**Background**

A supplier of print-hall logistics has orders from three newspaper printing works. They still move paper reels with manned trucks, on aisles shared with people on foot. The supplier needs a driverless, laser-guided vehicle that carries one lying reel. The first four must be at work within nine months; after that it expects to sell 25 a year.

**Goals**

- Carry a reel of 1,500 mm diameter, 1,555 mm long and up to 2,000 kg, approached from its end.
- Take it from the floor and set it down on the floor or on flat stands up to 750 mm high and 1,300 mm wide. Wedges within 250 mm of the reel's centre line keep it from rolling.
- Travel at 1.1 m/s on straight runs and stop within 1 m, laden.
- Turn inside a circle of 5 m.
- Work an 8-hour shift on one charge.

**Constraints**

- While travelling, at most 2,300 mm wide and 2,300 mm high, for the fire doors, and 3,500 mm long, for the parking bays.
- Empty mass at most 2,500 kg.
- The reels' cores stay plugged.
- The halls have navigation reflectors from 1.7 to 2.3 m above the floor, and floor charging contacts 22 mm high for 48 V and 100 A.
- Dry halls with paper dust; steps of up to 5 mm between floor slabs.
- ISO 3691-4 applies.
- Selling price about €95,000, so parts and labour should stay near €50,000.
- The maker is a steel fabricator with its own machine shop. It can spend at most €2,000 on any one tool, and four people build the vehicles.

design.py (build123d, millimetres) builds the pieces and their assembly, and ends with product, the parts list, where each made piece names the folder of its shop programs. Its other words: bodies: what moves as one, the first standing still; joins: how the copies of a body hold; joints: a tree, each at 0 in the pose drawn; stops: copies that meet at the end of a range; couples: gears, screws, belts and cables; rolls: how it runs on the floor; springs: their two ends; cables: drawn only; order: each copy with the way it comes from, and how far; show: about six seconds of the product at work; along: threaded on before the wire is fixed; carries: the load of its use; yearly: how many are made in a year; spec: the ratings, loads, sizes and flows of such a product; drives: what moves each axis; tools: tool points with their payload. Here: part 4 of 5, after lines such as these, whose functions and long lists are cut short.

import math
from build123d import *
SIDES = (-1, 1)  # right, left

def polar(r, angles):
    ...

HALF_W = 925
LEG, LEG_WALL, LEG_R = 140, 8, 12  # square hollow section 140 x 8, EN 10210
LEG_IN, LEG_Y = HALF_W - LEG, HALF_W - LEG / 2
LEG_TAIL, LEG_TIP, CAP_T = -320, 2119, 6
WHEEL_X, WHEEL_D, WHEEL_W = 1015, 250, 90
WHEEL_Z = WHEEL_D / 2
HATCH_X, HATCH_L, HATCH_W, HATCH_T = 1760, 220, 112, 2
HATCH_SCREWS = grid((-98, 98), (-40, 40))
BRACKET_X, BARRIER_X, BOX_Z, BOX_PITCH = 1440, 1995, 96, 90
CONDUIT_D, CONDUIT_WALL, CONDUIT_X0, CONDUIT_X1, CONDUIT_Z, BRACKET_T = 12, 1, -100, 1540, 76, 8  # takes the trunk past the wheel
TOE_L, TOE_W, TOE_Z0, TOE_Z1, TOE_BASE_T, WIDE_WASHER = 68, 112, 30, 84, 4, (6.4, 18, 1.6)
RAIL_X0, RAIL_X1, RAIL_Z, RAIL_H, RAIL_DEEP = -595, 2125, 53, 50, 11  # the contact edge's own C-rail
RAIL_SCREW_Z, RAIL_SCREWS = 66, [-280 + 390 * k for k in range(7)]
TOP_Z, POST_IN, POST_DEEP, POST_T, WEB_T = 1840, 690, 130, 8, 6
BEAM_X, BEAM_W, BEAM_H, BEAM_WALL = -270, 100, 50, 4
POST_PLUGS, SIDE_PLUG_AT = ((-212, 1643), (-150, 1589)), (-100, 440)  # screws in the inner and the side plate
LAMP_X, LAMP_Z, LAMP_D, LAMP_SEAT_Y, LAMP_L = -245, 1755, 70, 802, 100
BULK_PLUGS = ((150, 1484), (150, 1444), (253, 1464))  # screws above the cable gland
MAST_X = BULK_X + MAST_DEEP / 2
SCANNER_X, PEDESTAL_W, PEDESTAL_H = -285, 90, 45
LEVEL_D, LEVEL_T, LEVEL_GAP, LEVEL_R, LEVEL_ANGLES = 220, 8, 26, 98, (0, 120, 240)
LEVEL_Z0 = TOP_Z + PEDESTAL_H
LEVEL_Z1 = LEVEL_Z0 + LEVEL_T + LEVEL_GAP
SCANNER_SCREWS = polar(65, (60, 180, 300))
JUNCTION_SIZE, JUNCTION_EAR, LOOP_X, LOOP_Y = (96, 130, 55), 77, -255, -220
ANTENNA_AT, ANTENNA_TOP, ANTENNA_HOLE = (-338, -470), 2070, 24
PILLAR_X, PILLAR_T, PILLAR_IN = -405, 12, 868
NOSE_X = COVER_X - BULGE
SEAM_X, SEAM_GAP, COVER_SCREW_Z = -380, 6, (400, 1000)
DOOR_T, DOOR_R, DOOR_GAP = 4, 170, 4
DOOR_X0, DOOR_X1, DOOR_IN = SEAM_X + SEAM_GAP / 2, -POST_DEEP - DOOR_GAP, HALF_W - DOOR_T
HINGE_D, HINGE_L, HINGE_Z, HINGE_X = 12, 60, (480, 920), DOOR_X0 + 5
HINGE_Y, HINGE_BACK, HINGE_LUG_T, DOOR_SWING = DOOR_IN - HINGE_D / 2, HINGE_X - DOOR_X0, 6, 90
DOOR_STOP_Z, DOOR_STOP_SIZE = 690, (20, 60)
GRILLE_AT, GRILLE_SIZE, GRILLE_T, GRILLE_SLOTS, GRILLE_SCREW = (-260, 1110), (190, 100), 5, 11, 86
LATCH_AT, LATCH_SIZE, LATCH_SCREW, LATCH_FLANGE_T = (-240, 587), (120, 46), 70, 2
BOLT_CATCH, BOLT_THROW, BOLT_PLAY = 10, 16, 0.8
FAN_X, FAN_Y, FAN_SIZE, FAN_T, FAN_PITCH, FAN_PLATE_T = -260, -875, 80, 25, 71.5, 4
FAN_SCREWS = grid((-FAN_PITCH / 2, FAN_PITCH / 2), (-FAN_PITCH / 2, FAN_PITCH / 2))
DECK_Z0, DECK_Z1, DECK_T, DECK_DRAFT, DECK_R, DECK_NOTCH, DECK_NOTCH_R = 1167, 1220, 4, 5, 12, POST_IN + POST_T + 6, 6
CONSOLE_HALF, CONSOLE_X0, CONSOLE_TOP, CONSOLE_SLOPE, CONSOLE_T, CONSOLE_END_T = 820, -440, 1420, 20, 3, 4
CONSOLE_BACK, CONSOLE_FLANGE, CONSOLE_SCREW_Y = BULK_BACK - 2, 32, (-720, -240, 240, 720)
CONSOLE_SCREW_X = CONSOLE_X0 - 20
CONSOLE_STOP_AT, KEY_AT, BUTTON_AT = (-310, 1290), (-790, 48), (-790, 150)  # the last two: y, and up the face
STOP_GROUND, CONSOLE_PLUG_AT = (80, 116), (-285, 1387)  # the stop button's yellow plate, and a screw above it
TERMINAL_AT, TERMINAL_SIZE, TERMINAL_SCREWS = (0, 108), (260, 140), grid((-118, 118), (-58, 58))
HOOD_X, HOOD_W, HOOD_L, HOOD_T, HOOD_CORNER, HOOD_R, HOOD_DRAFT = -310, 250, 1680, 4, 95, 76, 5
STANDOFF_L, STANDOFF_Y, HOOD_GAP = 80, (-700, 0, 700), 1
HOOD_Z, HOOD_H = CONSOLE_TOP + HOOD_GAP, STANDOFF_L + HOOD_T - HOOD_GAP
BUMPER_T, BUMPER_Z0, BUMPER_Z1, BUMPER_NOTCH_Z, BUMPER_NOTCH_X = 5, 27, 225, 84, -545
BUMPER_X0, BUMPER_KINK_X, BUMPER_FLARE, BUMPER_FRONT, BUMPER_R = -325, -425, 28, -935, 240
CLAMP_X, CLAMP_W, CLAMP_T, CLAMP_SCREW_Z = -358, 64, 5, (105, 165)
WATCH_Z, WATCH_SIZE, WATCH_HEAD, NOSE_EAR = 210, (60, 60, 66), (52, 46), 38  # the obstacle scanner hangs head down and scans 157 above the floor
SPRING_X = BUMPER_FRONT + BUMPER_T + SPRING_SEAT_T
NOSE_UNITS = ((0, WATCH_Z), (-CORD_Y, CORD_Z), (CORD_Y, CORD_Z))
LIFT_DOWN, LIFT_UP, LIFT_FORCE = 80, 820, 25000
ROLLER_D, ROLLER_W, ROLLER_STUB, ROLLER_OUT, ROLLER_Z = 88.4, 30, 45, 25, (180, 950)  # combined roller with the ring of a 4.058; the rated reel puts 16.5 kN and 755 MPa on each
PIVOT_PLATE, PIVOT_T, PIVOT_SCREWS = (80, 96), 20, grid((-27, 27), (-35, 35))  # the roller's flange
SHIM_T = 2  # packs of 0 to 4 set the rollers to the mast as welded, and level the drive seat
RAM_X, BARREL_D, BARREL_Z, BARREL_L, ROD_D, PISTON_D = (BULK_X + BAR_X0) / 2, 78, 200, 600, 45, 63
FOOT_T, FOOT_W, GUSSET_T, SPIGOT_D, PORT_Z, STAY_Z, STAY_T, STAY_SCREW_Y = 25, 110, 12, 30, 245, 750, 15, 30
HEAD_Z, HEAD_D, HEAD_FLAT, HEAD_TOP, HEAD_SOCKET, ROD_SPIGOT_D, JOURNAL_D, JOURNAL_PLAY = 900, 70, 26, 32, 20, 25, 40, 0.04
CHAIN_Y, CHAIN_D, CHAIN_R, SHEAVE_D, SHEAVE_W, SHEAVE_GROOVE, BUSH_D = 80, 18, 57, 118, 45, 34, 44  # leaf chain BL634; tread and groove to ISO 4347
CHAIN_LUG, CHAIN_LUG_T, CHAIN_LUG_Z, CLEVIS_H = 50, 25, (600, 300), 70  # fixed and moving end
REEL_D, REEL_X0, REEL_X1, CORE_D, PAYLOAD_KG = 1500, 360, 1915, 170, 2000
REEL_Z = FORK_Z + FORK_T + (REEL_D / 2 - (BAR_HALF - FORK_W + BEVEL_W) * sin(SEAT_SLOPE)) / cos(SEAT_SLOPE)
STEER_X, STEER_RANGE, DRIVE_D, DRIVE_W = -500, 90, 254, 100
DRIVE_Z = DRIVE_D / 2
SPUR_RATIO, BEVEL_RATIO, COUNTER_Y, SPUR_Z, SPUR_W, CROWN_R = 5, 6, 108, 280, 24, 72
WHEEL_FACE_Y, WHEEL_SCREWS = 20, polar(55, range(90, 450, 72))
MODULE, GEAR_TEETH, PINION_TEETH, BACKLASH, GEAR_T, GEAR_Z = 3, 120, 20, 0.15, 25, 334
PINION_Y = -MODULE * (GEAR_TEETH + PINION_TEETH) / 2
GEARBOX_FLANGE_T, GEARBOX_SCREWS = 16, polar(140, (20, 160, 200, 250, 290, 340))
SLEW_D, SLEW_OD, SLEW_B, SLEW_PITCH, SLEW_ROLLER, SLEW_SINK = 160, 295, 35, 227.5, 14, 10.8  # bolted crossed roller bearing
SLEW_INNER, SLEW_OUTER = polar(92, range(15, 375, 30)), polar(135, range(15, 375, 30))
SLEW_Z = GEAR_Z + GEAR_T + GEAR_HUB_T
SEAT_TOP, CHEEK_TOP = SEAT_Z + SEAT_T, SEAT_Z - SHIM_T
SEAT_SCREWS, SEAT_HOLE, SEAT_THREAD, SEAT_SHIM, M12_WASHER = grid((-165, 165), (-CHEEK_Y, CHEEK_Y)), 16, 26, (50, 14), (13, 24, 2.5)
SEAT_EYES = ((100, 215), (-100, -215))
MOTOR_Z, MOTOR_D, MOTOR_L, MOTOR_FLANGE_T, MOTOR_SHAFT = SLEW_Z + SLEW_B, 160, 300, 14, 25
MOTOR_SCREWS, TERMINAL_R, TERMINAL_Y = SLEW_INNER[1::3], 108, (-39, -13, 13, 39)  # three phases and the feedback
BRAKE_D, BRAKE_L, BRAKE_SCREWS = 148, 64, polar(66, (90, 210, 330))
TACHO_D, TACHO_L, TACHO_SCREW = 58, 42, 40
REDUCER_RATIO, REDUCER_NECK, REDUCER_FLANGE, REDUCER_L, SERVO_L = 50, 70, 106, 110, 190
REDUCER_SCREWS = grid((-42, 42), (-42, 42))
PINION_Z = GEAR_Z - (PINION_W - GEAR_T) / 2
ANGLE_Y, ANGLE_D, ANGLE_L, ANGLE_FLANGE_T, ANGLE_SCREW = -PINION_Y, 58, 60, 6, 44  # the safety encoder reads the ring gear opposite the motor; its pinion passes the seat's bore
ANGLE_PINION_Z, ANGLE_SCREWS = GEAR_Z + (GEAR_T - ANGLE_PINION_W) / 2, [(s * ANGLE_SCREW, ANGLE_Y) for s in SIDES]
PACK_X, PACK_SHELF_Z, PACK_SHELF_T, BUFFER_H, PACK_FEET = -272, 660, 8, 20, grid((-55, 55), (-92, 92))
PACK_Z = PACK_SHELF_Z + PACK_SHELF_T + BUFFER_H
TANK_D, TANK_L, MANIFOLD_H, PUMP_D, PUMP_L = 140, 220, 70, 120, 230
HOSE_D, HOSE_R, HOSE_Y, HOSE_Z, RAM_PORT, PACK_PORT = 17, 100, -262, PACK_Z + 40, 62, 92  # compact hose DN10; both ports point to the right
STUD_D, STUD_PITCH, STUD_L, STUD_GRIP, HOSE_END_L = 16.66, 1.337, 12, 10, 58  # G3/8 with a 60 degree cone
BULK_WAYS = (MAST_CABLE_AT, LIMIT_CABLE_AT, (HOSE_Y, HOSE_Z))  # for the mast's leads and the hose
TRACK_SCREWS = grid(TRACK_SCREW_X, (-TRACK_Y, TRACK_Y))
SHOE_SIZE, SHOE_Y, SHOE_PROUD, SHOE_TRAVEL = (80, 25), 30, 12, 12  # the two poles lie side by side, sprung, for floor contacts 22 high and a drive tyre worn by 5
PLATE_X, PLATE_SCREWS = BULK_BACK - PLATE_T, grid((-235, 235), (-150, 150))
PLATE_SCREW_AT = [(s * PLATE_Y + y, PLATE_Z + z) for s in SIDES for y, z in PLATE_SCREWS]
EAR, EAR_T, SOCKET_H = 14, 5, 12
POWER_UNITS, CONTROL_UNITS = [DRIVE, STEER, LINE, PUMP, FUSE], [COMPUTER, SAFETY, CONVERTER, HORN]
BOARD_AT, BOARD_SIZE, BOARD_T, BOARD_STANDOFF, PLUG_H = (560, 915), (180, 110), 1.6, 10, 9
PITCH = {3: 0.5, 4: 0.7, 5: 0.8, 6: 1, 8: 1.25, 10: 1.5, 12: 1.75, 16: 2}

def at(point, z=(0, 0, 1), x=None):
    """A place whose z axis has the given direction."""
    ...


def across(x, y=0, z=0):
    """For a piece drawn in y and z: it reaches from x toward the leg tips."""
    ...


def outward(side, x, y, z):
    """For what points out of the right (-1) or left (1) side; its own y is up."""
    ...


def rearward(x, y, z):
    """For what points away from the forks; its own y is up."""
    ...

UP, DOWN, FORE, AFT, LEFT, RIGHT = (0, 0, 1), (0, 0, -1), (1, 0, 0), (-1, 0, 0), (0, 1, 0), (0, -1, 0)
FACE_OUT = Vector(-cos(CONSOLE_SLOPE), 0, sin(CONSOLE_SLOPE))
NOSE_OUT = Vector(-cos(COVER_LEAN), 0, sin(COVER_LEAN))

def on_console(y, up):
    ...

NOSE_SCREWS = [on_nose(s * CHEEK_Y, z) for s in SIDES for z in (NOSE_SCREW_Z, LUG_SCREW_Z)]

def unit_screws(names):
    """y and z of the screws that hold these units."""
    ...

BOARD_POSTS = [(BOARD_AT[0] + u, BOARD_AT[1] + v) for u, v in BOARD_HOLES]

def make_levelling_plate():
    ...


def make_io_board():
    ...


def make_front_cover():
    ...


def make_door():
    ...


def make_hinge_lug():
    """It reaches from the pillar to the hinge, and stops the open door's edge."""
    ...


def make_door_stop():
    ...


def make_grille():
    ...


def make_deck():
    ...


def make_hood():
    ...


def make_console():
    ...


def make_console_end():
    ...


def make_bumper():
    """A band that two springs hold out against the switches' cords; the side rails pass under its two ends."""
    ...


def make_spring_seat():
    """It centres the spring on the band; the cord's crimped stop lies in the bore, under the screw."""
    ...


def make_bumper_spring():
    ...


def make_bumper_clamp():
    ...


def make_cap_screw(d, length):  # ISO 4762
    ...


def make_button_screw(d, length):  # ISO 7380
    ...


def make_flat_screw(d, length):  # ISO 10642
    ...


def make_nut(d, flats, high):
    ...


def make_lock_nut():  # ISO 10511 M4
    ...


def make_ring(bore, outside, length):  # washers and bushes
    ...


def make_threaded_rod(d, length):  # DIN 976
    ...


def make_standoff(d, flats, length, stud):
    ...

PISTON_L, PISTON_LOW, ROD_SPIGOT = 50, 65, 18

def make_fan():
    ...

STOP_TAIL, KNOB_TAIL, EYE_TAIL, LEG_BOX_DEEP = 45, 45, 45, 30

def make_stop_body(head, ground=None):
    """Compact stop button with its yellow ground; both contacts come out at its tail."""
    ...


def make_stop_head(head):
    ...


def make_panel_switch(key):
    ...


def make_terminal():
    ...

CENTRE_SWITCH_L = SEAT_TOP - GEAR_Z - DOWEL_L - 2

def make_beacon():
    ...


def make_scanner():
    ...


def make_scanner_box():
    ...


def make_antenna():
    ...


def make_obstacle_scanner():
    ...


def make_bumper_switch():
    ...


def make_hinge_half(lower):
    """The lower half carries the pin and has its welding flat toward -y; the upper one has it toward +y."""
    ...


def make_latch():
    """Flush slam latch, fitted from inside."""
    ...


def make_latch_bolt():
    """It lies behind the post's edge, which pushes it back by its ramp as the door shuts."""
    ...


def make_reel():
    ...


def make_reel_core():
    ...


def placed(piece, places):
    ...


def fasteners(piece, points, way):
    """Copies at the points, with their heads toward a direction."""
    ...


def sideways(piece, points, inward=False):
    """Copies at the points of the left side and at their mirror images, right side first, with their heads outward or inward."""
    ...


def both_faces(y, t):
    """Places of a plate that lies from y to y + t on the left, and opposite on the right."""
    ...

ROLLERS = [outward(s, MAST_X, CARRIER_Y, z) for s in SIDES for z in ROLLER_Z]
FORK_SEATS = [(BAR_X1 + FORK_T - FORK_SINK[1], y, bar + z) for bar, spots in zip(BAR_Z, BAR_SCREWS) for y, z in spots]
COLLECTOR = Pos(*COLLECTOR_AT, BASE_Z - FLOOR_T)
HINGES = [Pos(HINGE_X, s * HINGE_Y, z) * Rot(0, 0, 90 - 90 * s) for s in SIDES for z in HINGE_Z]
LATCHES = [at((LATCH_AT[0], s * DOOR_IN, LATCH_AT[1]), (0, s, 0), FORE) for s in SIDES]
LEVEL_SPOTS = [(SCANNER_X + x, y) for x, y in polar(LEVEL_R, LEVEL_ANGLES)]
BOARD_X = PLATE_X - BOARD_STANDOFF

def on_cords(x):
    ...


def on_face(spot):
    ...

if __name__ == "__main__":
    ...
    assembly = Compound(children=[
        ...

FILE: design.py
        *fasteners(make_cap_screw(5, 12), [(PLATE_X - EAR_T, y, z) for y, z in unit_screws(POWER_UNITS)], AFT),  # Power unit screw
        *fasteners(make_cap_screw(5, 12), [(PLATE_X - EAR_T, y, z) for y, z in unit_screws(CONTROL_UNITS)], AFT),  # Control unit screw
        *fasteners(make_standoff(3, 5.5, BOARD_STANDOFF, 4.5), [(PLATE_X, y, z) for y, z in BOARD_POSTS], AFT),  # Board standoff
        rearward(BOARD_X, *BOARD_AT) * make_io_board(),  # IO board-1
        *fasteners(make_cap_screw(3, 6), [(BOARD_X - BOARD_T, y, z) for y, z in BOARD_POSTS], AFT),  # Board screw
        at((FAN_X, FAN_Y - FAN_PLATE_T, GRILLE_AT[1]), RIGHT, FORE) * make_fan(),  # Fan-1
        *fasteners(make_cap_screw(4, 30), [(FAN_X + x, FAN_Y - FAN_PLATE_T - FAN_T, GRILLE_AT[1] + z) for x, z in FAN_SCREWS], RIGHT),  # Fan screw
        *placed(make_door(), both_faces(DOOR_IN, DOOR_T)),  # Door
        *placed(make_hinge_lug(), [Pos(0, 0, z) * face for face in both_faces(HINGE_Y - HINGE_BACK - HINGE_LUG_T, HINGE_LUG_T) for z in HINGE_Z]),  # Hinge lug
        *placed(make_door_stop(), [Pos(-POST_DEEP, 0, DOOR_STOP_Z) * face for face in both_faces(HALF_W - POST_T, POST_T - DOOR_T)]),  # Door stop
        *placed(make_hinge_half(True), HINGES),  # Hinge pin half
        *placed(make_hinge_half(False), HINGES),  # Hinge door half
        *placed(make_latch(), LATCHES),  # Door latch
        *placed(make_latch_bolt(), LATCHES),  # Latch bolt
        *sideways(make_button_screw(4, 6), [(LATCH_AT[0] + t * LATCH_SCREW, DOOR_IN - LATCH_FLANGE_T, LATCH_AT[1]) for t in SIDES], True),  # Latch screw
        *placed(make_grille(), [outward(s, GRILLE_AT[0], HALF_W, GRILLE_AT[1]) for s in SIDES]),  # Grille
        *sideways(make_flat_screw(4, 10), [(GRILLE_AT[0] + t * GRILLE_SCREW, HALF_W + GRILLE_T, GRILLE_AT[1]) for t in SIDES]),  # Grille screw
        make_front_cover(),  # Front cover-1
        *fasteners(make_button_screw(6, 12), NOSE_SCREWS, NOSE_OUT),  # Nose screw
        *sideways(make_button_screw(5, 10), [(PILLAR_X + PILLAR_T / 2, HALF_W, z) for z in COVER_SCREW_Z]),  # Cover screw
        Pos(0, 0, DECK_Z0) * make_deck(),  # Deck-1
        make_console(),  # Console-1
        *placed(make_console_end(), both_faces(CONSOLE_HALF - CONSOLE_END_T, CONSOLE_END_T)),  # Console end
        *fasteners(make_button_screw(6, 16), [(CONSOLE_SCREW_X, y, DECK_Z1 + CONSOLE_T) for y in CONSOLE_SCREW_Y], UP),  # Console screw
        *sideways(make_button_screw(8, 10), [(CONSOLE_PLUG_AT[0], CONSOLE_HALF, CONSOLE_PLUG_AT[1])]),  # Console plug screw
        *placed(make_stop_body(60, STOP_GROUND), [outward(s, CONSOLE_STOP_AT[0], CONSOLE_HALF, CONSOLE_STOP_AT[1]) for s in SIDES]),  # Console stop body
        *sideways(make_stop_head(60), [(CONSOLE_STOP_AT[0], CONSOLE_HALF, CONSOLE_STOP_AT[1])]),  # Console stop head
        on_face(KEY_AT) * make_panel_switch(True),  # Key switch-1
        on_face(BUTTON_AT) * make_panel_switch(False),  # Start button-1
        *fasteners(make_nut(22, 27, 5), [on_console(*spot) - FACE_OUT * CONSOLE_T for spot in (KEY_AT, BUTTON_AT)], -FACE_OUT),  # Panel nut
        *sideways(make_nut(22, 27, 5), [(CONSOLE_STOP_AT[0], CONSOLE_HALF - CONSOLE_END_T, CONSOLE_STOP_AT[1])], True),  # Console stop nut
        on_face(TERMINAL_AT) * make_terminal(),  # Terminal-1
        *placed(make_button_screw(4, 16), [on_face(TERMINAL_AT) * Pos(x, y, 6) for x, y in TERMINAL_SCREWS]),  # Terminal screw
        *placed(make_lock_nut(), [on_face(TERMINAL_AT) * Pos(x, y, -CONSOLE_T) * Rot(180, 0, 0) for x, y in TERMINAL_SCREWS]),  # Terminal nut
        *fasteners(make_standoff(6, 10, STANDOFF_L, 10), [(HOOD_X, y, CONSOLE_TOP) for y in STANDOFF_Y], UP),  # Hood standoff
        Pos(HOOD_X, 0, HOOD_Z) * make_hood(),  # Hood-1
        *fasteners(make_nut(6, 10, 5.2), [(HOOD_X, y, CONSOLE_TOP - CONSOLE_T) for y in STANDOFF_Y], DOWN),  # Standoff nut
        *fasteners(make_ring(*WIDE_WASHER), [(HOOD_X, y, HOOD_Z + HOOD_H) for y in STANDOFF_Y], UP),  # Hood washer
        *fasteners(make_button_screw(6, 16), [(HOOD_X, y, HOOD_Z + HOOD_H + WIDE_WASHER[2]) for y in STANDOFF_Y], UP),  # Hood screw
        at((*ANTENNA_AT, CONSOLE_TOP - CONSOLE_T), DOWN) * make_nut(12, 18, 6),  # Antenna nut-1
        Pos(*ANTENNA_AT, CONSOLE_TOP) * make_antenna(),  # Antenna-1
        *sideways(make_beacon(), [(LAMP_X, LAMP_SEAT_Y, LAMP_Z)]),  # Beacon
        Pos(SCANNER_X, 0, LEVEL_Z1) * make_levelling_plate(),  # Levelling plate-1
        *fasteners(make_threaded_rod(8, 55), [(x, y, LEVEL_Z0 + 55) for x, y in LEVEL_SPOTS], UP),  # Levelling stud
        *fasteners(make_nut(8, 13, 6.8), [(x, y, LEVEL_Z0 + LEVEL_T) for x, y in LEVEL_SPOTS], UP),  # Stud lock nut
        *fasteners(make_nut(8, 13, 6.8), [(x, y, LEVEL_Z1) for x, y in LEVEL_SPOTS], DOWN),  # Levelling nut
        *fasteners(make_nut(8, 13, 6.8), [(x, y, LEVEL_Z1 + LEVEL_T) for x, y in LEVEL_SPOTS], UP),  # Levelling lock nut
        Pos(SCANNER_X, 0, LEVEL_Z1 + LEVEL_T) * make_scanner(),  # Navigation scanner-1
        *fasteners(make_cap_screw(6, 16), [(SCANNER_X + x, y, LEVEL_Z1) for x, y in SCANNER_SCREWS], DOWN),  # Scanner screw
        Pos(BEAM_X, 0, TOP_Z - BEAM_H) * make_scanner_box(),  # Scanner box-1
        *fasteners(make_cap_screw(4, 10), [(BEAM_X, s * JUNCTION_EAR, TOP_Z - BEAM_H - EAR_T) for s in SIDES], DOWN),  # Scanner box screw
        rearward(NOSE_X, 0, WATCH_Z) * make_obstacle_scanner(),  # Obstacle scanner-1
        *placed(make_bumper_switch(), [rearward(*spot) for spot in on_cords(NOSE_X)]),  # Bumper switch
        *fasteners(make_cap_screw(5, 12), [(NOSE_X - EAR_T, y + s * NOSE_EAR, z) for y, z in NOSE_UNITS for s in SIDES], AFT),  # Nose unit screw
        make_bumper(),  # Bumper-1
        *placed(make_bumper_clamp(), [outward(s, CLAMP_X, HALF_W + BUMPER_T, 0) for s in SIDES]),  # Bumper clamp
        *sideways(make_button_screw(6, 20), [(CLAMP_X, HALF_W + BUMPER_T + CLAMP_T, z) for z in CLAMP_SCREW_Z]),  # Clamp screw
        *fasteners(make_bumper_spring(), on_cords(SPRING_X), FORE),  # Bumper spring
        *fasteners(make_spring_seat(), on_cords(BUMPER_FRONT + BUMPER_T), FORE),  # Spring seat
        *fasteners(make_ring(*WIDE_WASHER), on_cords(BUMPER_FRONT), AFT),  # Bumper washer
        *fasteners(make_button_screw(6, 16), on_cords(BUMPER_FRONT - WIDE_WASHER[2]), AFT),  # Bumper screw
        across(REEL_X0, 0, REEL_Z) * make_reel(),  # Paper reel-1
        across(REEL_X0, 0, REEL_Z) * make_reel_core(),  # Reel core-1
    ])


BLUE, CREAM, GREY, DARK = "#24388c paint", "#d8d4c0 paint", "#84877f plastic", "#26272a paint"
S355, DC01, ALU = "structural steel S355", "steel DC01", "aluminium 5052-H32"
MAST_STEEL = "case-hardening steel 16MnCr5"
MADE = {
    (S355, BLUE): ["Floor plate", "Cross beam", "Right leg", "Left leg", "Tip cap", "Wheel guard", "Bulkhead", "Post inner plate", "Right post side", "Left post side", "Right post front", "Left post front",
                   "Right post rear", "Left post rear", "Lamp boss", "Top beam", "Mast tie", "Pedestal", "Scanner table", "Skirt", "Drive cheek", "Tray bearer",
                   "Battery tray", "Pillar", "Shelf", "Cover lug", "Fan plate", "Pack shelf", "Ram gusset", "Ram foot", "Chain lug", "Ram stay", "Drive seat", "Axle cap", "Hinge lug", "Door stop",
                   "Conduit", "Conduit bracket", "Baffle"],
    (MAST_STEEL, BLUE): ["Right mast channel", "Left mast channel"],
    (S355, CREAM): ["Roller carrier", "Lower bar", "Upper bar", "Back plate", "Door"],
    (S355, "zinc steel"): ["Cone spacer", "Gear hub", "Pinion washer", "End washer", "Bumper clamp", "Tie plate"],
    (S355, "blackened steel"): ["Wheel hub"],
    (S355, DARK): ["Switch flag", "Levelling plate", "Console end"],
    ("alloy steel 42CrMo4", "blackened steel"): ["Axle", "Crosshead", "Sheave", "Ring gear", "Pinion"],
    (DC01, "white paint"): ["Hatch"],
    (DC01, DARK): ["Console"],
    (ALU, CREAM): ["Front cover"],
    (ALU, "aluminium"): ["Type plate", "Mast plate", "Power plate", "Control plate"],
    ("aluminium 6063-T6", "aluminium"): ["Right edge rail", "Left edge rail"],
    ("aluminium 6061-T6", "aluminium"): ["Spring seat"],
    ("spring steel", "zinc steel"): ["Bumper spring"],
    ("ABS", GREY): ["Deck", "Hood"],
    ("PA12", "#4a4a46 plastic"): ["Grille"],
    ("PC", "#77797c clear"): ["Bumper"],
    ("FR4", "green"): ["IO board"],
}
STANDARD = {
    "Axle cap screw": "ISO10642 M12x40", "Axle screw": "ISO4762 M8x16", "Leg unit screw": "ISO7380 M5x16", "Hatch screw": "ISO7380 M5x10", "Toe screw": "ISO7380 M6x10", "Rail screw": "ISO10642 M5x12",
    "Seat dowel": "ISO2338 12x50", "Seat screw": "ISO4762 M12x50", "Seat washer": "ISO7089 M12", "Slewing screw": "ISO4762 M10x40", "Gear screw": "ISO4762 M10x40",
    "Gearbox screw": "ISO4762 M12x35", "Wheel screw": "ISO4762 M12x25", "Motor screw": "ISO4762 M10x30", "Brake screw": "ISO4762 M6x75", "Encoder screw": "ISO4762 M4x10", "Reducer screw": "ISO4762 M8x25",
    "Pinion screw": "ISO7380 M6x20", "Mast stop": "ISO4762 M12x16", "Mast stop washer": "ISO7089 M12", "Fork dowel": "ISO2338 12x50", "Fork screw": "ISO4762 M16x80", "Back plate screw": "ISO7380 M8x20", "Flag screw": "ISO7380 M6x16",
    "End screw": "ISO4762 M12x30", "Stay screw": "ISO4762 M8x25", "Crosshead screw": "ISO4762 M10x60", "Anchor nut": "ISO4032 M16", "Anchor lock nut": "ISO4035 M16", "Height encoder screw": "ISO7380 M5x16",
    "Limit switch screw": "ISO4762 M5x40", "Cable gland": "GLAND M16", "Pack screw": "ISO4762 M8x18", "Collector screw": "ISO10642 M8x20", "Power unit screw": "ISO4762 M5x12", "Control unit screw": "ISO4762 M5x12",
    "Board screw": "ISO4762 M3x6", "Fan screw": "ISO4762 M4x30", "Latch screw": "ISO7380 M4x6", "Grille screw": "ISO10642 M4x10", "Nose screw": "ISO7380 M6x12", "Cover screw": "ISO7380 M5x10",
    "Console screw": "ISO7380 M6x16", "Terminal screw": "ISO7380 M4x16", "Hood screw": "ISO7380 M6x16", "Levelling stud": "ROD M8x55", "Stud lock nut": "ISO4032 M8", "Levelling nut": "ISO4032 M8", "Levelling lock nut": "ISO4032 M8",
    "Scanner screw": "ISO4762 M6x16", "Scanner box screw": "ISO4762 M4x10", "Nose unit screw": "ISO4762 M5x12", "Clamp screw": "ISO7380 M6x20", "Plate screw": "ISO4762 M6x16",
    "Battery screw": "ISO4762 M8x25", "Battery keeper": "ISO4762 M10x90", "Terminal nut": "ISO10511 M4", "Standoff nut": "ISO4032 M6", "Antenna nut": "ISO4035 M12x1",
    "Edge cap screw": "ISO4762 M4x12", "Angle encoder screw": "ISO4762 M6x16", "Bulkhead plug screw": "ISO7380 M6x8", "Console plug screw": "ISO7380 M8x10",
    "Pivot screw": "ISO4762 M12x40", "Link screw": "ISO4762 M5x12", "Cable clamp screw": "ISO4762 M6x40", "Track screw": "ISO7380 M6x10", "Battery plug screw": "ISO4762 M5x12",
    "Conduit screw": "ISO7380 M5x16", "Distributor screw": "ISO4762 M5x12", "Bumper screw": "ISO7380 M6x16", "Tie plate screw": "ISO7380 M5x12", "Inner plug screw": "ISO7380 M6x8", "Outer plug screw": "ISO7380 M6x8",
}


def threads(male, d, z0, z1, spots=((0, 0),), pitch=None):
    return [{"male": male, "d": d, "pitch": pitch or PITCH[d], "from": [x, y, z0], "to": [x, y, z1]} for x, y in spots]


def port_thread(tip, z):
    return [{"male": True, "d": STUD_D, "pitch": STUD_PITCH, "from": [0, STUD_L - tip, z], "to": [0, -tip, z]}]


def bought(name, material, finish, grams, *tapped_holes, **more):
    return {"bought": name, "material": material, "finish": finish, "grams": grams, **({"threads": sum(tapped_holes, [])} if tapped_holes else {}), **more}


GEARBOX = "spur and bevel wheel gearbox 30:1, 600 N m, oil bath, taper roller bearings, for 1800 kg"
TRACTION = "AC traction motor 48 V 2.5 kW, 2500 rpm, 9.6 N m, with sensor bearing and temperature sensor"
GEARMOTOR = "steering servo motor 48 V 400 W, 3000 rpm, with absolute encoder and planetary reducer 50:1"
SLEWING = "bolted crossed roller bearing 160 x 295 x 35, static 173 kN"
TAPER = "taper roller bearing 30208, 40 x 80 x 19.75"
CYLINDER = "single-acting hydraulic cylinder 63/45 x 450, 210 bar, with wiper and hose-burst valve"
PACK = "hydraulic power pack 48 V 2.2 kW, 2.5 cc gear pump, 3 l tank, 19 MPa relief, check and proportional lowering valve"
BRAKE, TACHO, ROLLER = "spring-applied brake 20 N m, 24 V 30 W, bore 25", "hollow-shaft safety encoder 58 mm, 24 V", "combined roller bearing 88.4 x 45 on its flange plate, 4 x M12"
ANGLE = "two-channel absolute safety encoder 58 mm, 24 V, 12 bit x 16 turns, with a measuring pinion of module 3 and 20 teeth"
DRIVE_WHEEL = "polyurethane drive wheel 254 x 100, five holes, 1800 kg"
LEG_STOP, CONSOLE_STOP = (f"emergency stop button M22, {head} mm head, twist release, 2 NC, {tail}" for head, tail in ((40, "0.5 m lead with M12 plug"), (60, "M12 plug")))
FORK = "bolt-on reel fork 130 x 70 x 1865 with a 30 degree chamfer, counterbored for 6 x M16, forged and tempered, proof-loaded to ISO 2330, 1250 kg at 1050"
TOE = "foam safety bumper 112 x 54 x 68 on an aluminium base, 45 of travel, 8.2 kOhm, with lead"
CHARGER = "charging collector 48 V 100 A with blocking diode, two sprung copper shoes and two shrouded terminals for 35 mm2"
HARD_DOWEL, LARGE_WASHER, LATCH = "hardened dowel pin 12 m6 x 50, ISO 8734", "large washer M6, ISO 7093", "flush paddle slam latch 120 x 46, sprung bolt"
REEL = "paper reel 1500 x 1555 on its core"
BOX_THREADS = threads(False, 5, 0, 12, [(s * BOX_PITCH / 2, 0) for s in SIDES])
M22 = threads(True, 22, 0, -14, pitch=1.5)
ROD_TOP = HEAD_Z - HEAD_FLAT - BARREL_Z + ROD_SPIGOT
SHAFT_END = PINION_Z + 1 - SEAT_TOP
BOUGHT = {
    "Steering stop": bought(HARD_DOWEL, "bearing steel 100Cr6", "ground steel", 44),
    "Steering finger": bought(HARD_DOWEL, "bearing steel 100Cr6", "ground steel", 44),
    "Panel nut": bought("panel nut M22 x 1.5", "brass", "nickel", 9, threads(False, 22, 0, 5, pitch=1.5)),
    "Console stop nut": bought("panel nut M22 x 1.5", "brass", "nickel", 9, threads(False, 22, 0, 5, pitch=1.5)),
    "Right fork": bought(f"{FORK}, right-hand", "alloy steel 42CrMo4", CREAM, 162000),
    "Left fork": bought(f"{FORK}, left-hand", "alloy steel 42CrMo4", CREAM, 162000),
    "Toe base": bought(TOE, "aluminium", "aluminium", 65),
    "Toe": bought(TOE, "polyurethane foam", "#b4b4b0 rubber", 70),
    "Edge cap": bought("screw-on end cap for a safety contact edge 50 x 29 in a C-rail 50 x 11", "TPU", "#8d8d85 plastic", 34),
    "Cone shim": bought("shim rings DIN 988 40 x 50, a pack of 0.1 to 0.5", "steel", "steel", 5),
    "Roller shim": bought("shims for a roller's flange plate 80 x 96, a pack of 4 x 0.5", "steel", "zinc steel", 85),
    "Seat shim": bought("slotted levelling shims 50 x 50 for M12, a pack of 0.1 to 1", "stainless steel", "stainless steel", 32),
    "Eye bolt": bought("eye bolt DIN580 M12, 340 kg, steel C15E, zinc-plated", "forged steel C15E", "zinc steel", 163, threads(True, 12, -20.5, 0)),
    "Keeper post": bought("spacer sleeve 20 x 10.5 x 70", "steel", "zinc steel", 125),
    "Roller track": bought("steel roller track 44 x 52, 462 long, 7 rollers for 150 kg each", "steel", "zinc steel", 3400),
    "Long roller track": bought("steel roller track 44 x 52, 532 long, 8 rollers for 150 kg each", "steel", "zinc steel", 3900),
    "Vent seal": bought("self-adhesive closed-cell foam tape 15 x 6, 0.8 m", "foam", "black foam", 10),
    "Cable clamp": bought("split cable clamp, 3 x 10 and 3 x 5", "PP", "black plastic", 85),
    "Link bracket": bought("end bracket with strain relief for an energy chain 15 x 20", "PA6-GF30", "black plastic", 30),
    "Hose end": bought("hose end DN10 with G3/8 swivel nut, 330 bar", "steel", "zinc steel", 113, threads(False, STUD_D, -STUD_GRIP, 0, pitch=STUD_PITCH)),
    "Bumper washer": bought(LARGE_WASHER, "steel", "zinc steel", 3),
    "Hood washer": bought(LARGE_WASHER, "steel", "zinc steel", 3),
    "Board standoff": bought("hexagon standoff M3 x 10, male and female", "brass", "brass", 2, threads(True, 3, 0, -4.5), threads(False, 3, BOARD_STANDOFF, BOARD_STANDOFF - 7.5)),
    "Hood standoff": bought("hexagon standoff M6 x 80, male and female", "steel", "zinc steel", 52, threads(True, 6, 0, -10), threads(False, 6, STANDOFF_L, STANDOFF_L - 15)),
    "Edge lead grommet": bought("rubber cable bush 8 x 5.5 x 13 with a head of 10", "rubber", "black rubber", 0.6),
    "Leg grommet": bought("rubber grommet 30 x 24 x 8", "rubber", "black rubber", 5),
    "Post grommet": bought("rubber grommet 30 x 24 x 6", "rubber", "black rubber", 5),
    "Bulkhead grommet": bought("rubber grommet 30 x 24 x 10", "rubber", "black rubber", 6),
    "Beam grommet": bought("rubber grommet 30 x 24 x 4", "rubber", "black rubber", 4),
    "Table grommet": bought("rubber grommet 30 x 24 x 8", "rubber", "black rubber", 5),
    "Load tyre": bought("bonded polyurethane tread 250 x 90 on 200, 92 Shore A, 2000 kg", "polyurethane", "#6b5a3c plastic", 1980),
    "Bore circlip": bought("bore circlip DIN 472 80 x 2.5", "spring steel", "blackened steel", 24, flexible=True),
    "Shaft circlip": bought("shaft circlip DIN 471 40 x 1.75", "spring steel", "blackened steel", 6, flexible=True),
    "Bearing cup": bought(TAPER, "bearing steel 100Cr6", "ground steel", 139),
    "Bearing cone": bought(TAPER, "bearing steel 100Cr6", "ground steel", 281),
    "Wheel seal": bought("rotary shaft seal 60 x 80 x 8, type A, nbr", "rubber", "black rubber", 39),
    "Leg distributor": bought("sensor distributor, 8 x M12, 24 V", "PA6", "black plastic", 240),
    "Light barrier": bought("through-beam light barrier 24 V", "PA6", "black plastic", 240, BOX_THREADS),
    "Leg stop body": bought(LEG_STOP, "PA6", "#d9c23a plastic", 45, M22),
    "Leg stop head": bought(LEG_STOP, "PA6", "#b82a2a plastic", 14),
    "Console stop body": bought(CONSOLE_STOP, "PA6", "#d9c23a plastic", 85, M22),
    "Console stop head": bought(CONSOLE_STOP, "PA6", "#b82a2a plastic", 28),
    "Tip eye": bought("photoelectric obstacle sensor M30, 24 V", "PBT", "black plastic", 90, threads(True, 30, 0, 10 - EYE_TAIL, pitch=1.5)),
    "Load eye": bought("photoelectric load sensor M18, 24 V", "PBT", "black plastic", 35, threads(True, 18, 0, 10 - EYE_TAIL, pitch=1)),
    "Marker lamp": bought("side marker lamp 24 V 1 W", "PC", "#a88a5a plastic", 30, threads(True, 12, 0, -14, pitch=1)),
    "Reflector": bought("self-adhesive reflector 44 x 22", "acrylic", "#dff0f2 plastic", 6),
    "Safety edge": bought("safety contact edge 50 x 29 with T-foot for a C-rail 50 x 11, 2680 long, 24 of travel, 8.2 kOhm", "rubber EPDM", "#77776f rubber", 2000),
    "Centre switch": bought("inductive proximity switch M12, 4 mm range, 24 V", "brass", "nickel", 30, threads(True, 12, 0, -CENTRE_SWITCH_L, pitch=1)),
    "Slewing outer ring": bought(SLEWING, "bearing steel", "ground steel", 6546),
    "Slewing inner ring": bought(SLEWING, "bearing steel", "ground steel", 4854, threads(False, 10, 0, SLEW_B, SLEW_INNER)),
    "Gearbox case": bought(GEARBOX, "cast iron", "black paint", 31000),
    "Gearbox input": bought(GEARBOX, "case-hardening steel 16MnCr5", "ground steel", 550),
    "Gearbox countershaft": bought(GEARBOX, "case-hardening steel 16MnCr5", "ground steel", 4600),
    "Gearbox output": bought(GEARBOX, "case-hardening steel 16MnCr5", "ground steel", 5900, threads(False, 12, WHEEL_FACE_Y, WHEEL_FACE_Y + 17.8, WHEEL_SCREWS)),
    "Drive wheel centre": bought(DRIVE_WHEEL, "cast iron", "black paint", 6200),
    "Drive tyre": bought(DRIVE_WHEEL, "polyurethane", "#b8703c plastic", 2200),
    "Traction stator": bought(TRACTION, "steel", "black paint", 19000, threads(False, 6, MOTOR_L, MOTOR_L - 14, BRAKE_SCREWS)),
    "Traction rotor": bought(TRACTION, "steel", "steel", 10500),
    "Brake body": bought(BRAKE, "steel", "zinc steel", 4900, threads(False, 4, BRAKE_L, BRAKE_L - 10, [(s * TACHO_SCREW, 0) for s in SIDES])),
    "Brake disc": bought(BRAKE, "steel hub, disc with linings", "black", 415),
    "Speed encoder": bought(TACHO, "aluminium", "yellow paint", 220),
    "Encoder hub": bought(TACHO, "stainless steel", "steel", 70),
    "Angle encoder": bought(ANGLE, "aluminium", "yellow paint", 650),
    "Angle pinion": bought(ANGLE, "acetal (POM)", "white plastic", 170),
    "Reducer case": bought(GEARMOTOR, "steel", "aluminium", 3300),
    "Reducer output": bought(GEARMOTOR, "steel", "ground steel", 1500, threads(False, 6, SHAFT_END, SHAFT_END + 18)),
    "Steering stator": bought(GEARMOTOR, "steel", "black paint", 3200),
    "Steering rotor": bought(GEARMOTOR, "steel", "steel", 1400),
    "Roller pivot": bought(ROLLER, "steel", "steel", 2100, threads(False, 12, SHIM_T, SHIM_T + PIVOT_T, PIVOT_SCREWS)),
    "Roller ring": bought(ROLLER, "bearing steel 100Cr6", "ground steel", 750),
    "Ram barrel": bought(CYLINDER, "steel", "black paint", 10200, threads(False, 12, 3 - FOOT_T, 6), port_thread(RAM_PORT, PORT_Z - BARREL_Z)),
    "Ram rod": bought(CYLINDER, "steel", "chrome", 7700, threads(False, 10, ROD_TOP, ROD_TOP - ROD_SPIGOT - 8)),
    "Sheave bush": bought("wrapped composite bush 40 x 44 x 45", "steel-backed bronze and PTFE", "bronze", 90),
    "Chain anchor": bought("leaf chain anchor BL634, M16, with its pin", "steel", "zinc steel", 290, threads(True, 16, -24, CHAIN_LUG_T + CLEVIS_H - 45)),
    "Height encoder": bought("draw-wire encoder 1250 mm, 24 V", "aluminium", "aluminium", 300),
    "Limit switch": bought("inductive limit switch, block type, 15 mm range, 24 V", "PBT", "#c9d2d6 plastic", 90),
    "Pack buffer": bought("rubber buffer 30 x 20, M8 stud and tapped hole", "rubber", "black rubber", 38, threads(True, 8, 0, -20), threads(False, 8, BUFFER_H, BUFFER_H - 9)),
    "Valve manifold": bought(PACK, "aluminium", "aluminium", 3800, port_thread(PACK_PORT, HOSE_Z - PACK_Z)),
    "Oil tank": bought(PACK, "HDPE", "#e4e0d0 plastic", 2700),
    "Gear pump": bought(PACK, "aluminium", "aluminium", 1300),
    "Pump motor": bought(PACK, "steel", "black paint", 10500),
    "Battery": bought("valve-regulated gel traction battery 24 V 300 Ah in a closed steel box with vents and shrouded, pole-keyed sockets", "lead and steel", "#33363a paint", 245000),
    "Charging collector": bought(CHARGER, "PA6", "black plastic", 650),
    "Collector shoe": bought(CHARGER, "copper", "copper", 600),
    "Traction controller": bought("AC traction controller 48 V 250 A, CAN, with encoder input, precharge from its key input, two-channel safe torque off and fused outlets", "aluminium", "black plastic", 2700),
    "Steering controller": bought("steering servo controller 48 V 30 A, CAN, with two-channel safe torque off", "aluminium", "black plastic", 900),
    "Contactor": bought("sealed DC contactor 48 V 200 A, 24 V coil, with mirror contact", "PA6-GF30 V0", "black plastic", 650),
    "Main fuse": bought("fuse box with minus bar and key relay, 160 A main, 125 A charging, 15 A tap and 5 A logic fuse", "PA6-GF30 V0", "black plastic", 400),
    "Battery plug": bought("battery connector pair 175 A with emergency pull handle, keyed for 48 V", "PC V0", "#8a8f94 plastic", 300),
    "Vehicle computer": bought("vehicle computer 24 V 15 W with radio modem and CAN", "aluminium", "aluminium", 1300),
    "Safety controller": bought("two-channel safety controller 24 V with speed and steering angle monitor and contactor monitoring", "PC V0", "yellow plastic", 800),
    "Converter": bought("isolated DC converter 48 V to 24 V 240 W", "aluminium", "aluminium", 750),
    "Horn": bought("warning sounder 24 V 2 W", "ABS", "black plastic", 60),
    "Fan": bought("fan 80 x 25, 24 V 2 W, with finger guard", "PBT", "black plastic", 85),

    "Hinge pin half": bought("weld-on lift-off hinge 12 x 60, pin half", "mild steel S235", BLUE, 24),
    "Hinge door half": bought("weld-on lift-off hinge 12 x 60, socket half", "mild steel S235", CREAM, 22),
    "Door latch": bought(LATCH, "PA6-GF30", "black plastic", 90),
    "Latch bolt": bought(LATCH, "steel", "zinc steel", 20),
    "Key switch": bought("key selector switch 22 mm, 2 NO, M12 plug", "PA6", "black plastic", 60, M22),
    "Start button": bought("push button 22 mm, mushroom head, 1 NO, M12 plug", "PA6", "#c88f8f plastic", 35, M22),
    "Terminal": bought("operator terminal with display and keypad, 24 V 5 W", "PC", "#55585c plastic", 700),
    "Antenna": bought("rod antenna 433 MHz, M12 stud", "glass fibre", "white plastic", 160, threads(True, 12, 0, -14, pitch=1)),
    "Beacon": bought("flashing beacon 24 V 5 W, amber, M16 stud", "PC", "#b5502e plastic", 180, threads(True, 16, 0, -18, pitch=1.5)),
    "Navigation scanner": bought("laser navigation scanner 24 V 10 W, 360 degrees", "aluminium", "white paint", 2300, threads(False, 6, 0, 14, SCANNER_SCREWS)),
    "Scanner box": bought("scanner interface box 24 V", "aluminium", "#1c2450 paint", 550),
    "Obstacle scanner": bought("safety laser scanner 24 V 4 W, 270 degrees, 3 m protective field", "PC", "yellow plastic", 260),
    "Bumper switch": bought("cord safety switch that opens on slack and on pull, 2 NC, shut between 6 and 17 N", "PA6", "black plastic", 120),
    "Paper reel": bought(REEL, "paper", "#ece8e6 paper", 1988000, prop=True),
    "Reel core": bought(REEL, "card", "#b9b2a2 card", 12000, prop=True),
}
PIECES = {
    **{name: {"folder": name.lower().replace(" ", "_"), "material": material, "finish": finish} for (material, finish), names in MADE.items() for name in names},
    **{name: {"bought": size} for name, size in STANDARD.items()},
    **BOUGHT,
}
PIECES["Scanner table"]["threads"] = threads(False, 8, 0, LEVEL_T, polar(LEVEL_R, LEVEL_ANGLES))


def each(name, *numbers):
    """Copies by number; one number gives all up to it."""
    return [f"{name}-{k}" for k in (range(1, numbers[0] + 1) if len(numbers) == 1 else numbers)]


def one(*names):
    return [f"{name}-1" for name in names]


def joined(kind, copy, *others):
    return [[copy, other, kind] for other in others]


HANDS = ((1, -1, "Right"), (2, 1, "Left"))  # copy number, side, name
STEERING = (one("Slewing inner ring", "Gear hub", "Ring gear", "Steering finger", "Gearbox case", "Traction stator", "Brake body", "Speed encoder") + each("Gear screw", len(SLEW_INNER))
            + each("Gearbox screw", len(GEARBOX_SCREWS)) + each("Motor screw", len(MOTOR_SCREWS)) + each("Brake screw", len(BRAKE_SCREWS)) + each("Encoder screw", 2))
FORKS = one("Right fork", "Left fork")
CARRIAGE = (FORKS + one("Lower bar", "Upper bar", "Back plate", "Load eye", "Paper reel", "Reel core") + each("Roller carrier", 2) + each("Roller pivot", 4) + each("Roller shim", 4) + each("Fork dowel", 2)
            + each("Pivot screw", 4 * len(PIVOT_SCREWS)) + each("Fork screw", len(FORK_SEATS)) + each("Back plate screw", 4) + each("Switch flag", 2) + each("Flag screw", 4)
            + ["Link bracket-2"] + each("Link screw", 3, 4) + [copy for name in ("Chain lug", "Chain anchor", "Anchor nut", "Anchor lock nut") for copy in each(name, 3, 4)])
BODIES = {
    "frame": one("Floor plate"),
    "steering": STEERING,
    "drive wheel": one("Gearbox output", "Drive wheel centre", "Drive tyre") + each("Wheel screw", len(WHEEL_SCREWS)),
    "countershaft": one("Gearbox countershaft"),
    "traction rotor": one("Traction rotor", "Gearbox input", "Brake disc", "Encoder hub"),
    "pinion": one("Reducer output", "Pinion", "Pinion washer", "Pinion screw"),
    "steering rotor": one("Steering rotor"),
    "angle pinion": one("Angle pinion"),
    **{f"{hand.lower()} wheel": [f"Wheel hub-{k}", f"Load tyre-{k}"] + [copy for name in ("Bore circlip", "Bearing cup", "Wheel seal") for copy in each(name, 2 * k - 1, 2 * k)] for k, _, hand in HANDS},
    "carriage": CARRIAGE,
    **{f"roller {k}": [f"Roller ring-{k}"] for k in range(1, 5)},
    "ram": one("Ram rod", "Crosshead", "Crosshead screw") + each("Shaft circlip", 2),
    **{f"{hand.lower()} sheave": [f"Sheave-{k}", f"Sheave bush-{k}"] for k, _, hand in HANDS},
    **{f"{hand.lower()} door": [f"Door-{k}", f"Door latch-{k}", f"Grille-{k}"] + [copy for name in ("Hinge door half", "Latch screw", "Grille screw") for copy in each(name, 2 * k - 1, 2 * k)] for k, _, hand in HANDS},
    **{f"{hand.lower()} latch": [f"Latch bolt-{k}"] for k, _, hand in HANDS},
    **{f"{hand.lower()} shoe": [f"Collector shoe-{k}"] for k, _, hand in HANDS},
}


def hinge(name, on, moves, point, axis, **more):
    return {"name": name, "type": "hinge", "on": on, "moves": moves, "at": list(point), "axis": list(axis), **more}


JOINTS = [
    hinge("steering", "frame", "steering", (STEER_X, 0, SLEW_Z), UP, range=[-STEER_RANGE, STEER_RANGE]),
    hinge("traction", "steering", "drive wheel", (STEER_X, 0, DRIVE_Z), LEFT),
    {"name": "lift", "type": "slide", "on": "frame", "moves": "carriage", "at": [MAST_X, 0, ROLLER_Z[0]], "axis": list(UP), "range": [-LIFT_DOWN, LIFT_UP]},
    {"name": "ram", "type": "slide", "on": "frame", "moves": "ram", "at": [RAM_X, 0, HEAD_Z], "axis": list(UP), "range": [-LIFT_DOWN / 2, LIFT_UP / 2]},
    hinge("countershaft", "steering", "countershaft", (STEER_X, COUNTER_Y, SPUR_Z), UP),
    hinge("traction rotor", "steering", "traction rotor", (STEER_X, 0, MOTOR_Z), UP),
    hinge("pinion", "frame", "pinion", (STEER_X, PINION_Y, GEAR_Z), UP),
    hinge("steering rotor", "frame", "steering rotor", (STEER_X, PINION_Y, SEAT_TOP + REDUCER_L), UP),
    hinge("angle pinion", "frame", "angle pinion", (STEER_X, ANGLE_Y, ANGLE_PINION_Z), UP),
    *[hinge(f"{hand.lower()} wheel", "frame", f"{hand.lower()} wheel", (WHEEL_X, s * LEG_Y, WHEEL_Z), LEFT) for _, s, hand in HANDS],
    *[hinge(f"{hand.lower()} sheave", "ram", f"{hand.lower()} sheave", (RAM_X, s * CHAIN_Y, HEAD_Z), LEFT) for _, s, hand in HANDS],
    *[hinge(f"roller {k}", "carriage", f"roller {k}", place.position, LEFT) for k, place in enumerate(ROLLERS, 1)],
    *[hinge(f"{hand.lower()} door", "frame", f"{hand.lower()} door", (HINGE_X, s * HINGE_Y, HINGE_Z[0]), (0, 0, s), range=[0, DOOR_SWING], after={f"{hand.lower()} latch": BOLT_THROW},
            holds_by=[f"Latch bolt-{k}", f"{hand} post side-1"]) for k, s, hand in HANDS],
    *[{"name": f"{hand.lower()} latch", "type": "slide", "on": f"{hand.lower()} door", "moves": f"{hand.lower()} latch", "at": list(place.position), "axis": list(AFT), "range": [0, BOLT_THROW],
       "holds_by": "hand"} for (_, _, hand), place in zip(HANDS, LATCHES)],  # the paddle draws the bolt, and the latch's own spring returns it
    *[{"name": f"{hand.lower()} shoe", "type": "slide", "on": "frame", "moves": f"{hand.lower()} shoe", "at": list((COLLECTOR * Pos(0, s * SHOE_Y, 0)).position), "axis": list(UP), "range": [0, SHOE_TRAVEL],
       "holds_by": "load"} for _, s, hand in HANDS],  # the floor contact lifts the shoe against the collector's own spring
]
COUPLES = [
    {"follows": "countershaft", "drive": "traction", "ratio": BEVEL_RATIO, "between": one("Gearbox countershaft", "Gearbox output"), "unit": True},
    {"follows": "traction rotor", "drive": "countershaft", "ratio": -SPUR_RATIO, "between": one("Gearbox input", "Gearbox countershaft"), "unit": True},
    {"follows": "pinion", "drive": "steering", "ratio": -GEAR_TEETH / PINION_TEETH, "between": one("Pinion", "Ring gear")},
    {"follows": "angle pinion", "drive": "steering", "ratio": -GEAR_TEETH / PINION_TEETH, "between": one("Angle pinion", "Ring gear")},
    {"follows": "steering rotor", "drive": "pinion", "ratio": REDUCER_RATIO, "between": one("Steering rotor", "Reducer output"), "unit": True},
    {"follows": "ram", "drive": "lift", "ratio": 0.5, "cable": True},  # the ram drives the carriage by two leaf chains, reeved 2:1; sheaves and rollers turn with them, uncoupled here
]

# Screws and nuts go on with a medium thread-locking compound; the open steering gears and the chains are greased.
JOINS = [
    *joined("weld", "Floor plate-1", *one("Cross beam", "Bulkhead", "Skirt", "Right leg", "Left leg")),
    *joined("weld", "Bulkhead-1", *one("Cross beam", "Shelf", "Pack shelf", "Ram foot"), *each("Ram gusset", 2), *each("Chain lug", 2)),
    *joined("weld", "Top beam-1", *one("Mast tie", "Pedestal")),
    *joined("weld", "Pedestal-1", "Scanner table-1"),
    *joined("weld", "Shelf-1", "Fan plate-1", *each("Cover lug", 2), *each("Pillar", 2)),
    *joined("glue", "Bulkhead-1", "Type plate-1", *each("Vent seal", 4)),
    *joined("glue", "Right mast channel-1", "Mast plate-1"),
    *joined("press", "Ring gear-1", "Steering finger-1"),
    *joined("press", "Drive seat-1", *each("Steering stop", 2)),
    *joined("press", "Upper bar-1", *each("Fork dowel", 2)),
    *joined("weld", "Lower bar-1", *each("Chain lug", 3, 4)),
    *joined("rests", "Paper reel-1", *FORKS),
]
for k, _, hand in HANDS:
    pair, leg, side = (2 * k - 1, 2 * k), f"{hand} leg-1", f"{hand} post side-1"
    webs = one(f"{hand} post front", f"{hand} post rear")
    JOINS += [
        *joined("weld", leg, "Cross beam-1", side, *webs, f"Tip cap-{k}", f"Wheel guard-{k}", "Skirt-1"),
        *joined("weld", f"Pillar-{k}", *one("Floor plate", "Skirt")),
        *joined("weld", f"Post inner plate-{k}", *one("Floor plate", "Bulkhead", "Top beam"), side, *webs),
        *joined("weld", side, *webs, f"Lamp boss-{k}", f"Door stop-{k}"),
        *joined("weld", f"{hand} mast channel-1", *one("Floor plate", "Bulkhead", "Mast tie")),
        *joined("weld", f"Drive cheek-{k}", *one("Floor plate", "Cross beam", "Bulkhead")),
        *joined("weld", f"Tray bearer-{k}", "Floor plate-1", f"Battery tray-{k}"),
        *joined("weld", f"Battery tray-{k}", "Cross beam-1"),
        *joined("weld", f"Ram gusset-{k}", *one("Floor plate", "Ram foot")),
        *joined("weld", f"Pillar-{k}", *each("Hinge lug", *pair)),
        *[[f"Hinge lug-{n}", f"Hinge pin half-{n}", "weld"] for n in pair],
        *joined("weld", f"Door-{k}", *each("Hinge door half", *pair)),
        *joined("weld", f"Roller carrier-{k}", *one("Lower bar", "Upper bar")),
        *joined("weld", f"Conduit-{k}", f"Conduit bracket-{k}", *each("Baffle", *pair)),
        *joined("weld", "Console-1", f"Console end-{k}"),
        *joined("glue", f"Wheel hub-{k}", f"Load tyre-{k}"),  # a wheel maker casts the tread on the blasted and primed rim
        *joined("press", f"Wheel hub-{k}", *each("Bearing cup", *pair), *each("Wheel seal", *pair)),
        *joined("press", f"Sheave-{k}", f"Sheave bush-{k}"),
        *joined("press", f"Drive cheek-{k}", f"Seat dowel-{k}"),
        *joined("glue", leg, *each("Reflector", *pair)),
    ]


def put(copies, way=None, travel=60):
    return {"put": copies, **({"from": list(way), "travel": travel} if way else {})}


def led(copies, *moves):
    """Put along several straight moves, given from the place outward."""
    return {"put": copies, "path": [list(move) for move in moves]}


def from_outside(name, count=1, travel=60, inward=False):
    """The copies of the right side, then those of the left."""
    return [put([f"{name}-{(k - 1) * count + n + 1}" for n in range(count)], (0, -s if inward else s, 0), travel) for k, s, _ in HANDS]


def group(name, *steps):
    return {"group": name, "steps": list(steps)}


FRAME_ORDER = [
    put(one("Floor plate")),
    put(one("Cross beam"), UP),
    put(one("Right leg", "Left leg"), UP, 200),
    *[step for k, s, _ in HANDS for step in (
        group(f"conduit {k}", put([f"Conduit-{k}"]), put([f"Conduit bracket-{k}"], UP), put(each("Baffle", 2 * k - 1, 2 * k), (0, -s, 0))), put([f"@conduit {k}"], FORE, LEG_TIP - CONDUIT_X0 + 20))],
    *from_outside("Conduit screw", 2),
    put(each("Tip cap", 2), FORE),
    put(each("Wheel guard", 2), UP),
    put(one("Bulkhead"), UP, 200),
    put(each("Post inner plate", 2), FORE, 400),
    put(one("Right post rear", "Left post rear"), FORE, 400),
    put(one("Right post front", "Left post front"), FORE, 300),
    *[put(one(f"{hand} post side"), (0, s, 0), 300) for _, s, hand in HANDS],
    *from_outside("Lamp boss"),
    put(one("Top beam"), UP),
    put(one("Right mast channel", "Left mast channel"), FORE, 200),
    put(one("Mast tie"), UP, 100),
    put(one("Pedestal"), UP),
    put(one("Scanner table"), UP),
    put(each("Drive cheek", 2), UP, 400),
    put(one("Skirt"), AFT, 400),
    put(each("Tray bearer", 2), UP, 250),
    put(each("Battery tray", 2), UP, 250),
    put(each("Pillar", 2), UP, 250),
    put(one("Shelf"), AFT, 600),
    put(each("Cover lug", 2), AFT),
    put(one("Fan plate"), DOWN),
    put(one("Pack shelf"), AFT),
    put(each("Ram gusset", 2), FORE, 200),
    put(one("Ram foot") + each("Chain lug", 2), FORE, 150),
    *from_outside("Hinge lug", 2),
    *from_outside("Hinge pin half", 2),
    *from_outside("Door stop"),
]
LEG_ORDER = []
for k, s, hand in HANDS:
    out, inward, inner, outer = (0, s, 0), (0, -s, 0), 2 * k - 1, 2 * k
    LEG_ORDER += [
        group(f"{hand.lower()} wheel", put([f"Wheel hub-{k}"]), put([f"Load tyre-{k}"], out, 100), put([f"Bore circlip-{inner}"], inward), put([f"Bore circlip-{outer}"], out),
              put([f"Bearing cup-{inner}", f"Bearing cone-{inner}"], inward), put([f"Cone spacer-{k}"], out, 80), put([f"Cone shim-{k}"], out),
              put([f"Bearing cup-{outer}", f"Bearing cone-{outer}"], out), put([f"Wheel seal-{inner}"], inward), put([f"Wheel seal-{outer}"], out)),
        put([f"@{hand.lower()} wheel"], DOWN, 260),
        put([f"Axle-{k}"], inward, 140),
        put(each("Axle screw", inner, outer), inward),
        put([f"Axle cap-{k}"], out),
        put([f"Axle cap screw-{k}"], out),
        led([f"Light barrier-{k}"], (0, -42 * s, 0), (HATCH_X - BARRIER_X, 0, 0), (0, 0, LEG)),
    ]
LEG_ORDER += [
    *from_outside("Leg unit screw", 2),
    put(each("Leg distributor", 2), UP, LEG),
    put(each("Distributor screw", 4), UP, LEG),
    *[put([f"Leg stop body-{k}", f"Leg stop head-{k}"], UP) for k, _, _ in HANDS],
    put(each("Tip eye", 2), FORE),
    *[put([f"Toe base-{k}", f"Toe-{k}"], FORE) for k, _, _ in HANDS],
    put(each("Toe screw", 4), FORE, 100),
    *from_outside("Marker lamp"),
    put(each("Hatch", 2) + each("Leg grommet", 2), UP, 20),
    put(each("Hatch screw", 2 * len(HATCH_SCREWS)), UP),
    put(each("Post grommet", 2), AFT, 20),
    put(each("Bulkhead grommet", len(BULK_WAYS)), FORE, 20),
    *[put(one(f"{hand} edge rail"), (0, s, 0)) for _, s, hand in HANDS],
    *from_outside("Rail screw", len(RAIL_SCREWS)),
    *from_outside("Edge lead grommet"),
    put(each("Edge cap", 1, 3), AFT),
    put(each("Safety edge", 2), FORE, RAIL_X1 - RAIL_X0),
    put(each("Edge cap", 2, 4), FORE),
    *from_outside("Edge cap screw", 2),
    *from_outside("Outer plug screw", 2),
    *from_outside("Inner plug screw", len(POST_PLUGS), inward=True),
    *from_outside("Reflector", 2),
]
DRIVE_ORDER = [
    group("drive unit",
          put(one("Drive seat")),
          put(each("Steering stop", 2), DOWN),
          put(one("Slewing outer ring", "Slewing inner ring"), DOWN),
          put(each("Slewing screw", len(SLEW_OUTER)), DOWN),
          put(one("Reducer case", "Reducer output", "Steering stator", "Steering rotor"), UP, 120),
          put(each("Reducer screw", len(REDUCER_SCREWS)), UP),
          put(one("Pinion"), DOWN),
          put(one("Pinion washer"), DOWN),
          put(one("Pinion screw"), DOWN),
          put(one("Gear hub"), DOWN),
          group("ring gear", put(one("Ring gear")), put(one("Steering finger"), UP)),
          put(["@ring gear"], DOWN),
          put(each("Gear screw", len(SLEW_INNER)), DOWN),
          put(one("Angle encoder", "Angle pinion"), UP, 100),
          put(each("Angle encoder screw", len(ANGLE_SCREWS)), UP),
          put(one("Gearbox case", "Gearbox input", "Gearbox countershaft", "Gearbox output"), DOWN),
          put(each("Gearbox screw", len(GEARBOX_SCREWS)), DOWN),
          put(one("Drive wheel centre", "Drive tyre"), RIGHT, 100),
          put(each("Wheel screw", len(WHEEL_SCREWS)), RIGHT),
          put(one("Traction stator", "Traction rotor"), UP, 100),
          put(each("Motor screw", len(MOTOR_SCREWS)), UP),
          put(one("Brake body", "Brake disc"), UP, 100),
          put(each("Brake screw", len(BRAKE_SCREWS)), UP, 100),
          put(one("Speed encoder", "Encoder hub"), UP),
          put(each("Encoder screw", 2) + one("Centre switch") + each("Eye bolt", len(SEAT_EYES)), UP)),
    put(each("Seat dowel", 2) + each("Seat shim", len(SEAT_SCREWS)), UP),
    led(["@drive unit"], (0, 0, 30), (-70, 0, 0), (0, 0, 220), (-500, 0, 0)),
    put(each("Seat washer", len(SEAT_SCREWS)), UP),
    put(each("Seat screw", len(SEAT_SCREWS)), UP),
    put(one("Cable clamp"), DOWN),
    put(each("Cable clamp screw", 2), DOWN),
]
LIFT_ORDER = [
    group("carriage",
          put(one("Lower bar")),
          put(each("Roller carrier", 2) + each("Chain lug", 3, 4), AFT),
          put(one("Upper bar"), FORE),
          *[step for k, s in enumerate((-1, -1, 1, 1), 1) for step in (
              put([f"Roller shim-{k}"], (0, s, 0)), put([f"Roller pivot-{k}", f"Roller ring-{k}"], (0, s, 0)), put(each("Pivot screw", *range(4 * k - 3, 4 * k + 1)), (0, -s, 0)))],
          put(["Link bracket-2"], RIGHT),
          put(each("Link screw", 3, 4), RIGHT),
          put(each("Fork dowel", 2), FORE)),
    put(["@carriage"], UP, TOP_Z),
    *from_outside("Mast stop washer", inward=True),
    *from_outside("Mast stop", inward=True),
    put(one("Ram barrel", "Ram rod"), UP, 800),
    put(one("End washer"), DOWN),
    put(one("End screw"), DOWN),
    put(one("Ram stay"), UP, 200),
    put(each("Stay screw", 2), AFT),
    *[step for k in range(1, 5) for step in (group(f"anchor {k}", put([f"Chain anchor-{k}"]), put([f"Anchor lock nut-{k}"], DOWN, 70)), put([f"@anchor {k}"], UP))],
    led(each("Anchor nut", 4), (0, 0, -100), (400, 0, 0)),
    group("crosshead", put(one("Crosshead")),
          *[step for k, s, _ in HANDS for step in (group(f"sheave {k}", put([f"Sheave-{k}"]), put([f"Sheave bush-{k}"], (0, s, 0))), put([f"@sheave {k}"], (0, s, 0)))],
          *from_outside("Shaft circlip")),
    put(["@crosshead"], UP),
    put(one("Crosshead screw"), UP, 80),
    put(each("Switch flag", 2), UP),
    put(each("Flag screw", 4), UP),
    put(one("Height encoder"), RIGHT),
    put(each("Height encoder screw", 2), RIGHT),
    *from_outside("Limit switch"),
    *from_outside("Limit switch screw", 2),
    put(one("Cable gland", "Type plate", "Tie plate", "Link bracket"), FORE),
    put(each("Tie plate screw", 2) + each("Link screw", 2) + each("Bulkhead plug screw", len(BULK_PLUGS)), FORE),
    put(one("Mast plate"), RIGHT),
    put(["Hose end-2"], RIGHT),
    led(one("Back plate"), (120, 0, 0), (0, 0, 900)),
    put(each("Back plate screw", 4) + one("Load eye"), FORE),
    put(each("Pack buffer", len(PACK_FEET)), UP),
    led(one("Valve manifold", "Oil tank", "Gear pump", "Pump motor"), (0, 0, TANK_L - 15), (-600, 0, 0)),
    led(each("Pack screw", len(PACK_FEET)), (0, 0, 330), (-600, 0, 0)),
    put(one("Hose end"), RIGHT),
]
CABINET_ORDER = [
    put(one("Charging collector") + each("Collector shoe", 2), DOWN, 50),
    put(each("Collector screw", 2), DOWN, 25),
    group("power plate", put(one("Power plate")), put(POWER_UNITS, AFT), put(each("Power unit screw", len(unit_screws(POWER_UNITS))), AFT)),
    group("control plate", put(one("Control plate")), put(CONTROL_UNITS + each("Board standoff", len(BOARD_POSTS)), AFT), put(each("Control unit screw", len(unit_screws(CONTROL_UNITS))), AFT),
          put(one("IO board"), AFT), put(each("Board screw", len(BOARD_POSTS)), AFT)),
    led(["@power plate", "@control plate"], (-30, 0, 0), (0, 0, -70), (-700, 0, 0)),
    led(each("Plate screw", len(PLATE_SCREW_AT)), (-150, 0, 0), (0, 0, -60), (-600, 0, 0)),
    put(one("Battery plug"), AFT),
    put(each("Battery plug screw", 2), AFT),
    put(each("Vent seal", 4), AFT),
    put(each("Roller track", 2) + each("Long roller track", 2), UP),
    put(each("Track screw", 2 * len(TRACK_SCREWS)), UP),
    put(one("Fan"), RIGHT),
    put(each("Fan screw", 4), RIGHT),
    put(one("Obstacle scanner") + each("Bumper switch", 2), AFT),
    put(each("Nose unit screw", 6), AFT),
]
COVER_ORDER = []
for k, s, hand in HANDS:
    out, inward, pair = (0, s, 0), (0, -s, 0), (2 * k - 1, 2 * k)
    COVER_ORDER += [
        group(f"{hand.lower()} door", put([f"Door-{k}"]), put(each("Hinge door half", *pair), inward), put([f"Door latch-{k}", f"Latch bolt-{k}"], inward),
              put(each("Latch screw", *pair), inward), put([f"Grille-{k}"], out), put(each("Grille screw", *pair), out)),
        led([f"@{hand.lower()} door"], (0, 0, 20), (0, 0.5 * s, 0), (-12, 0, 0), (0, 60 * s, 0)),
    ]
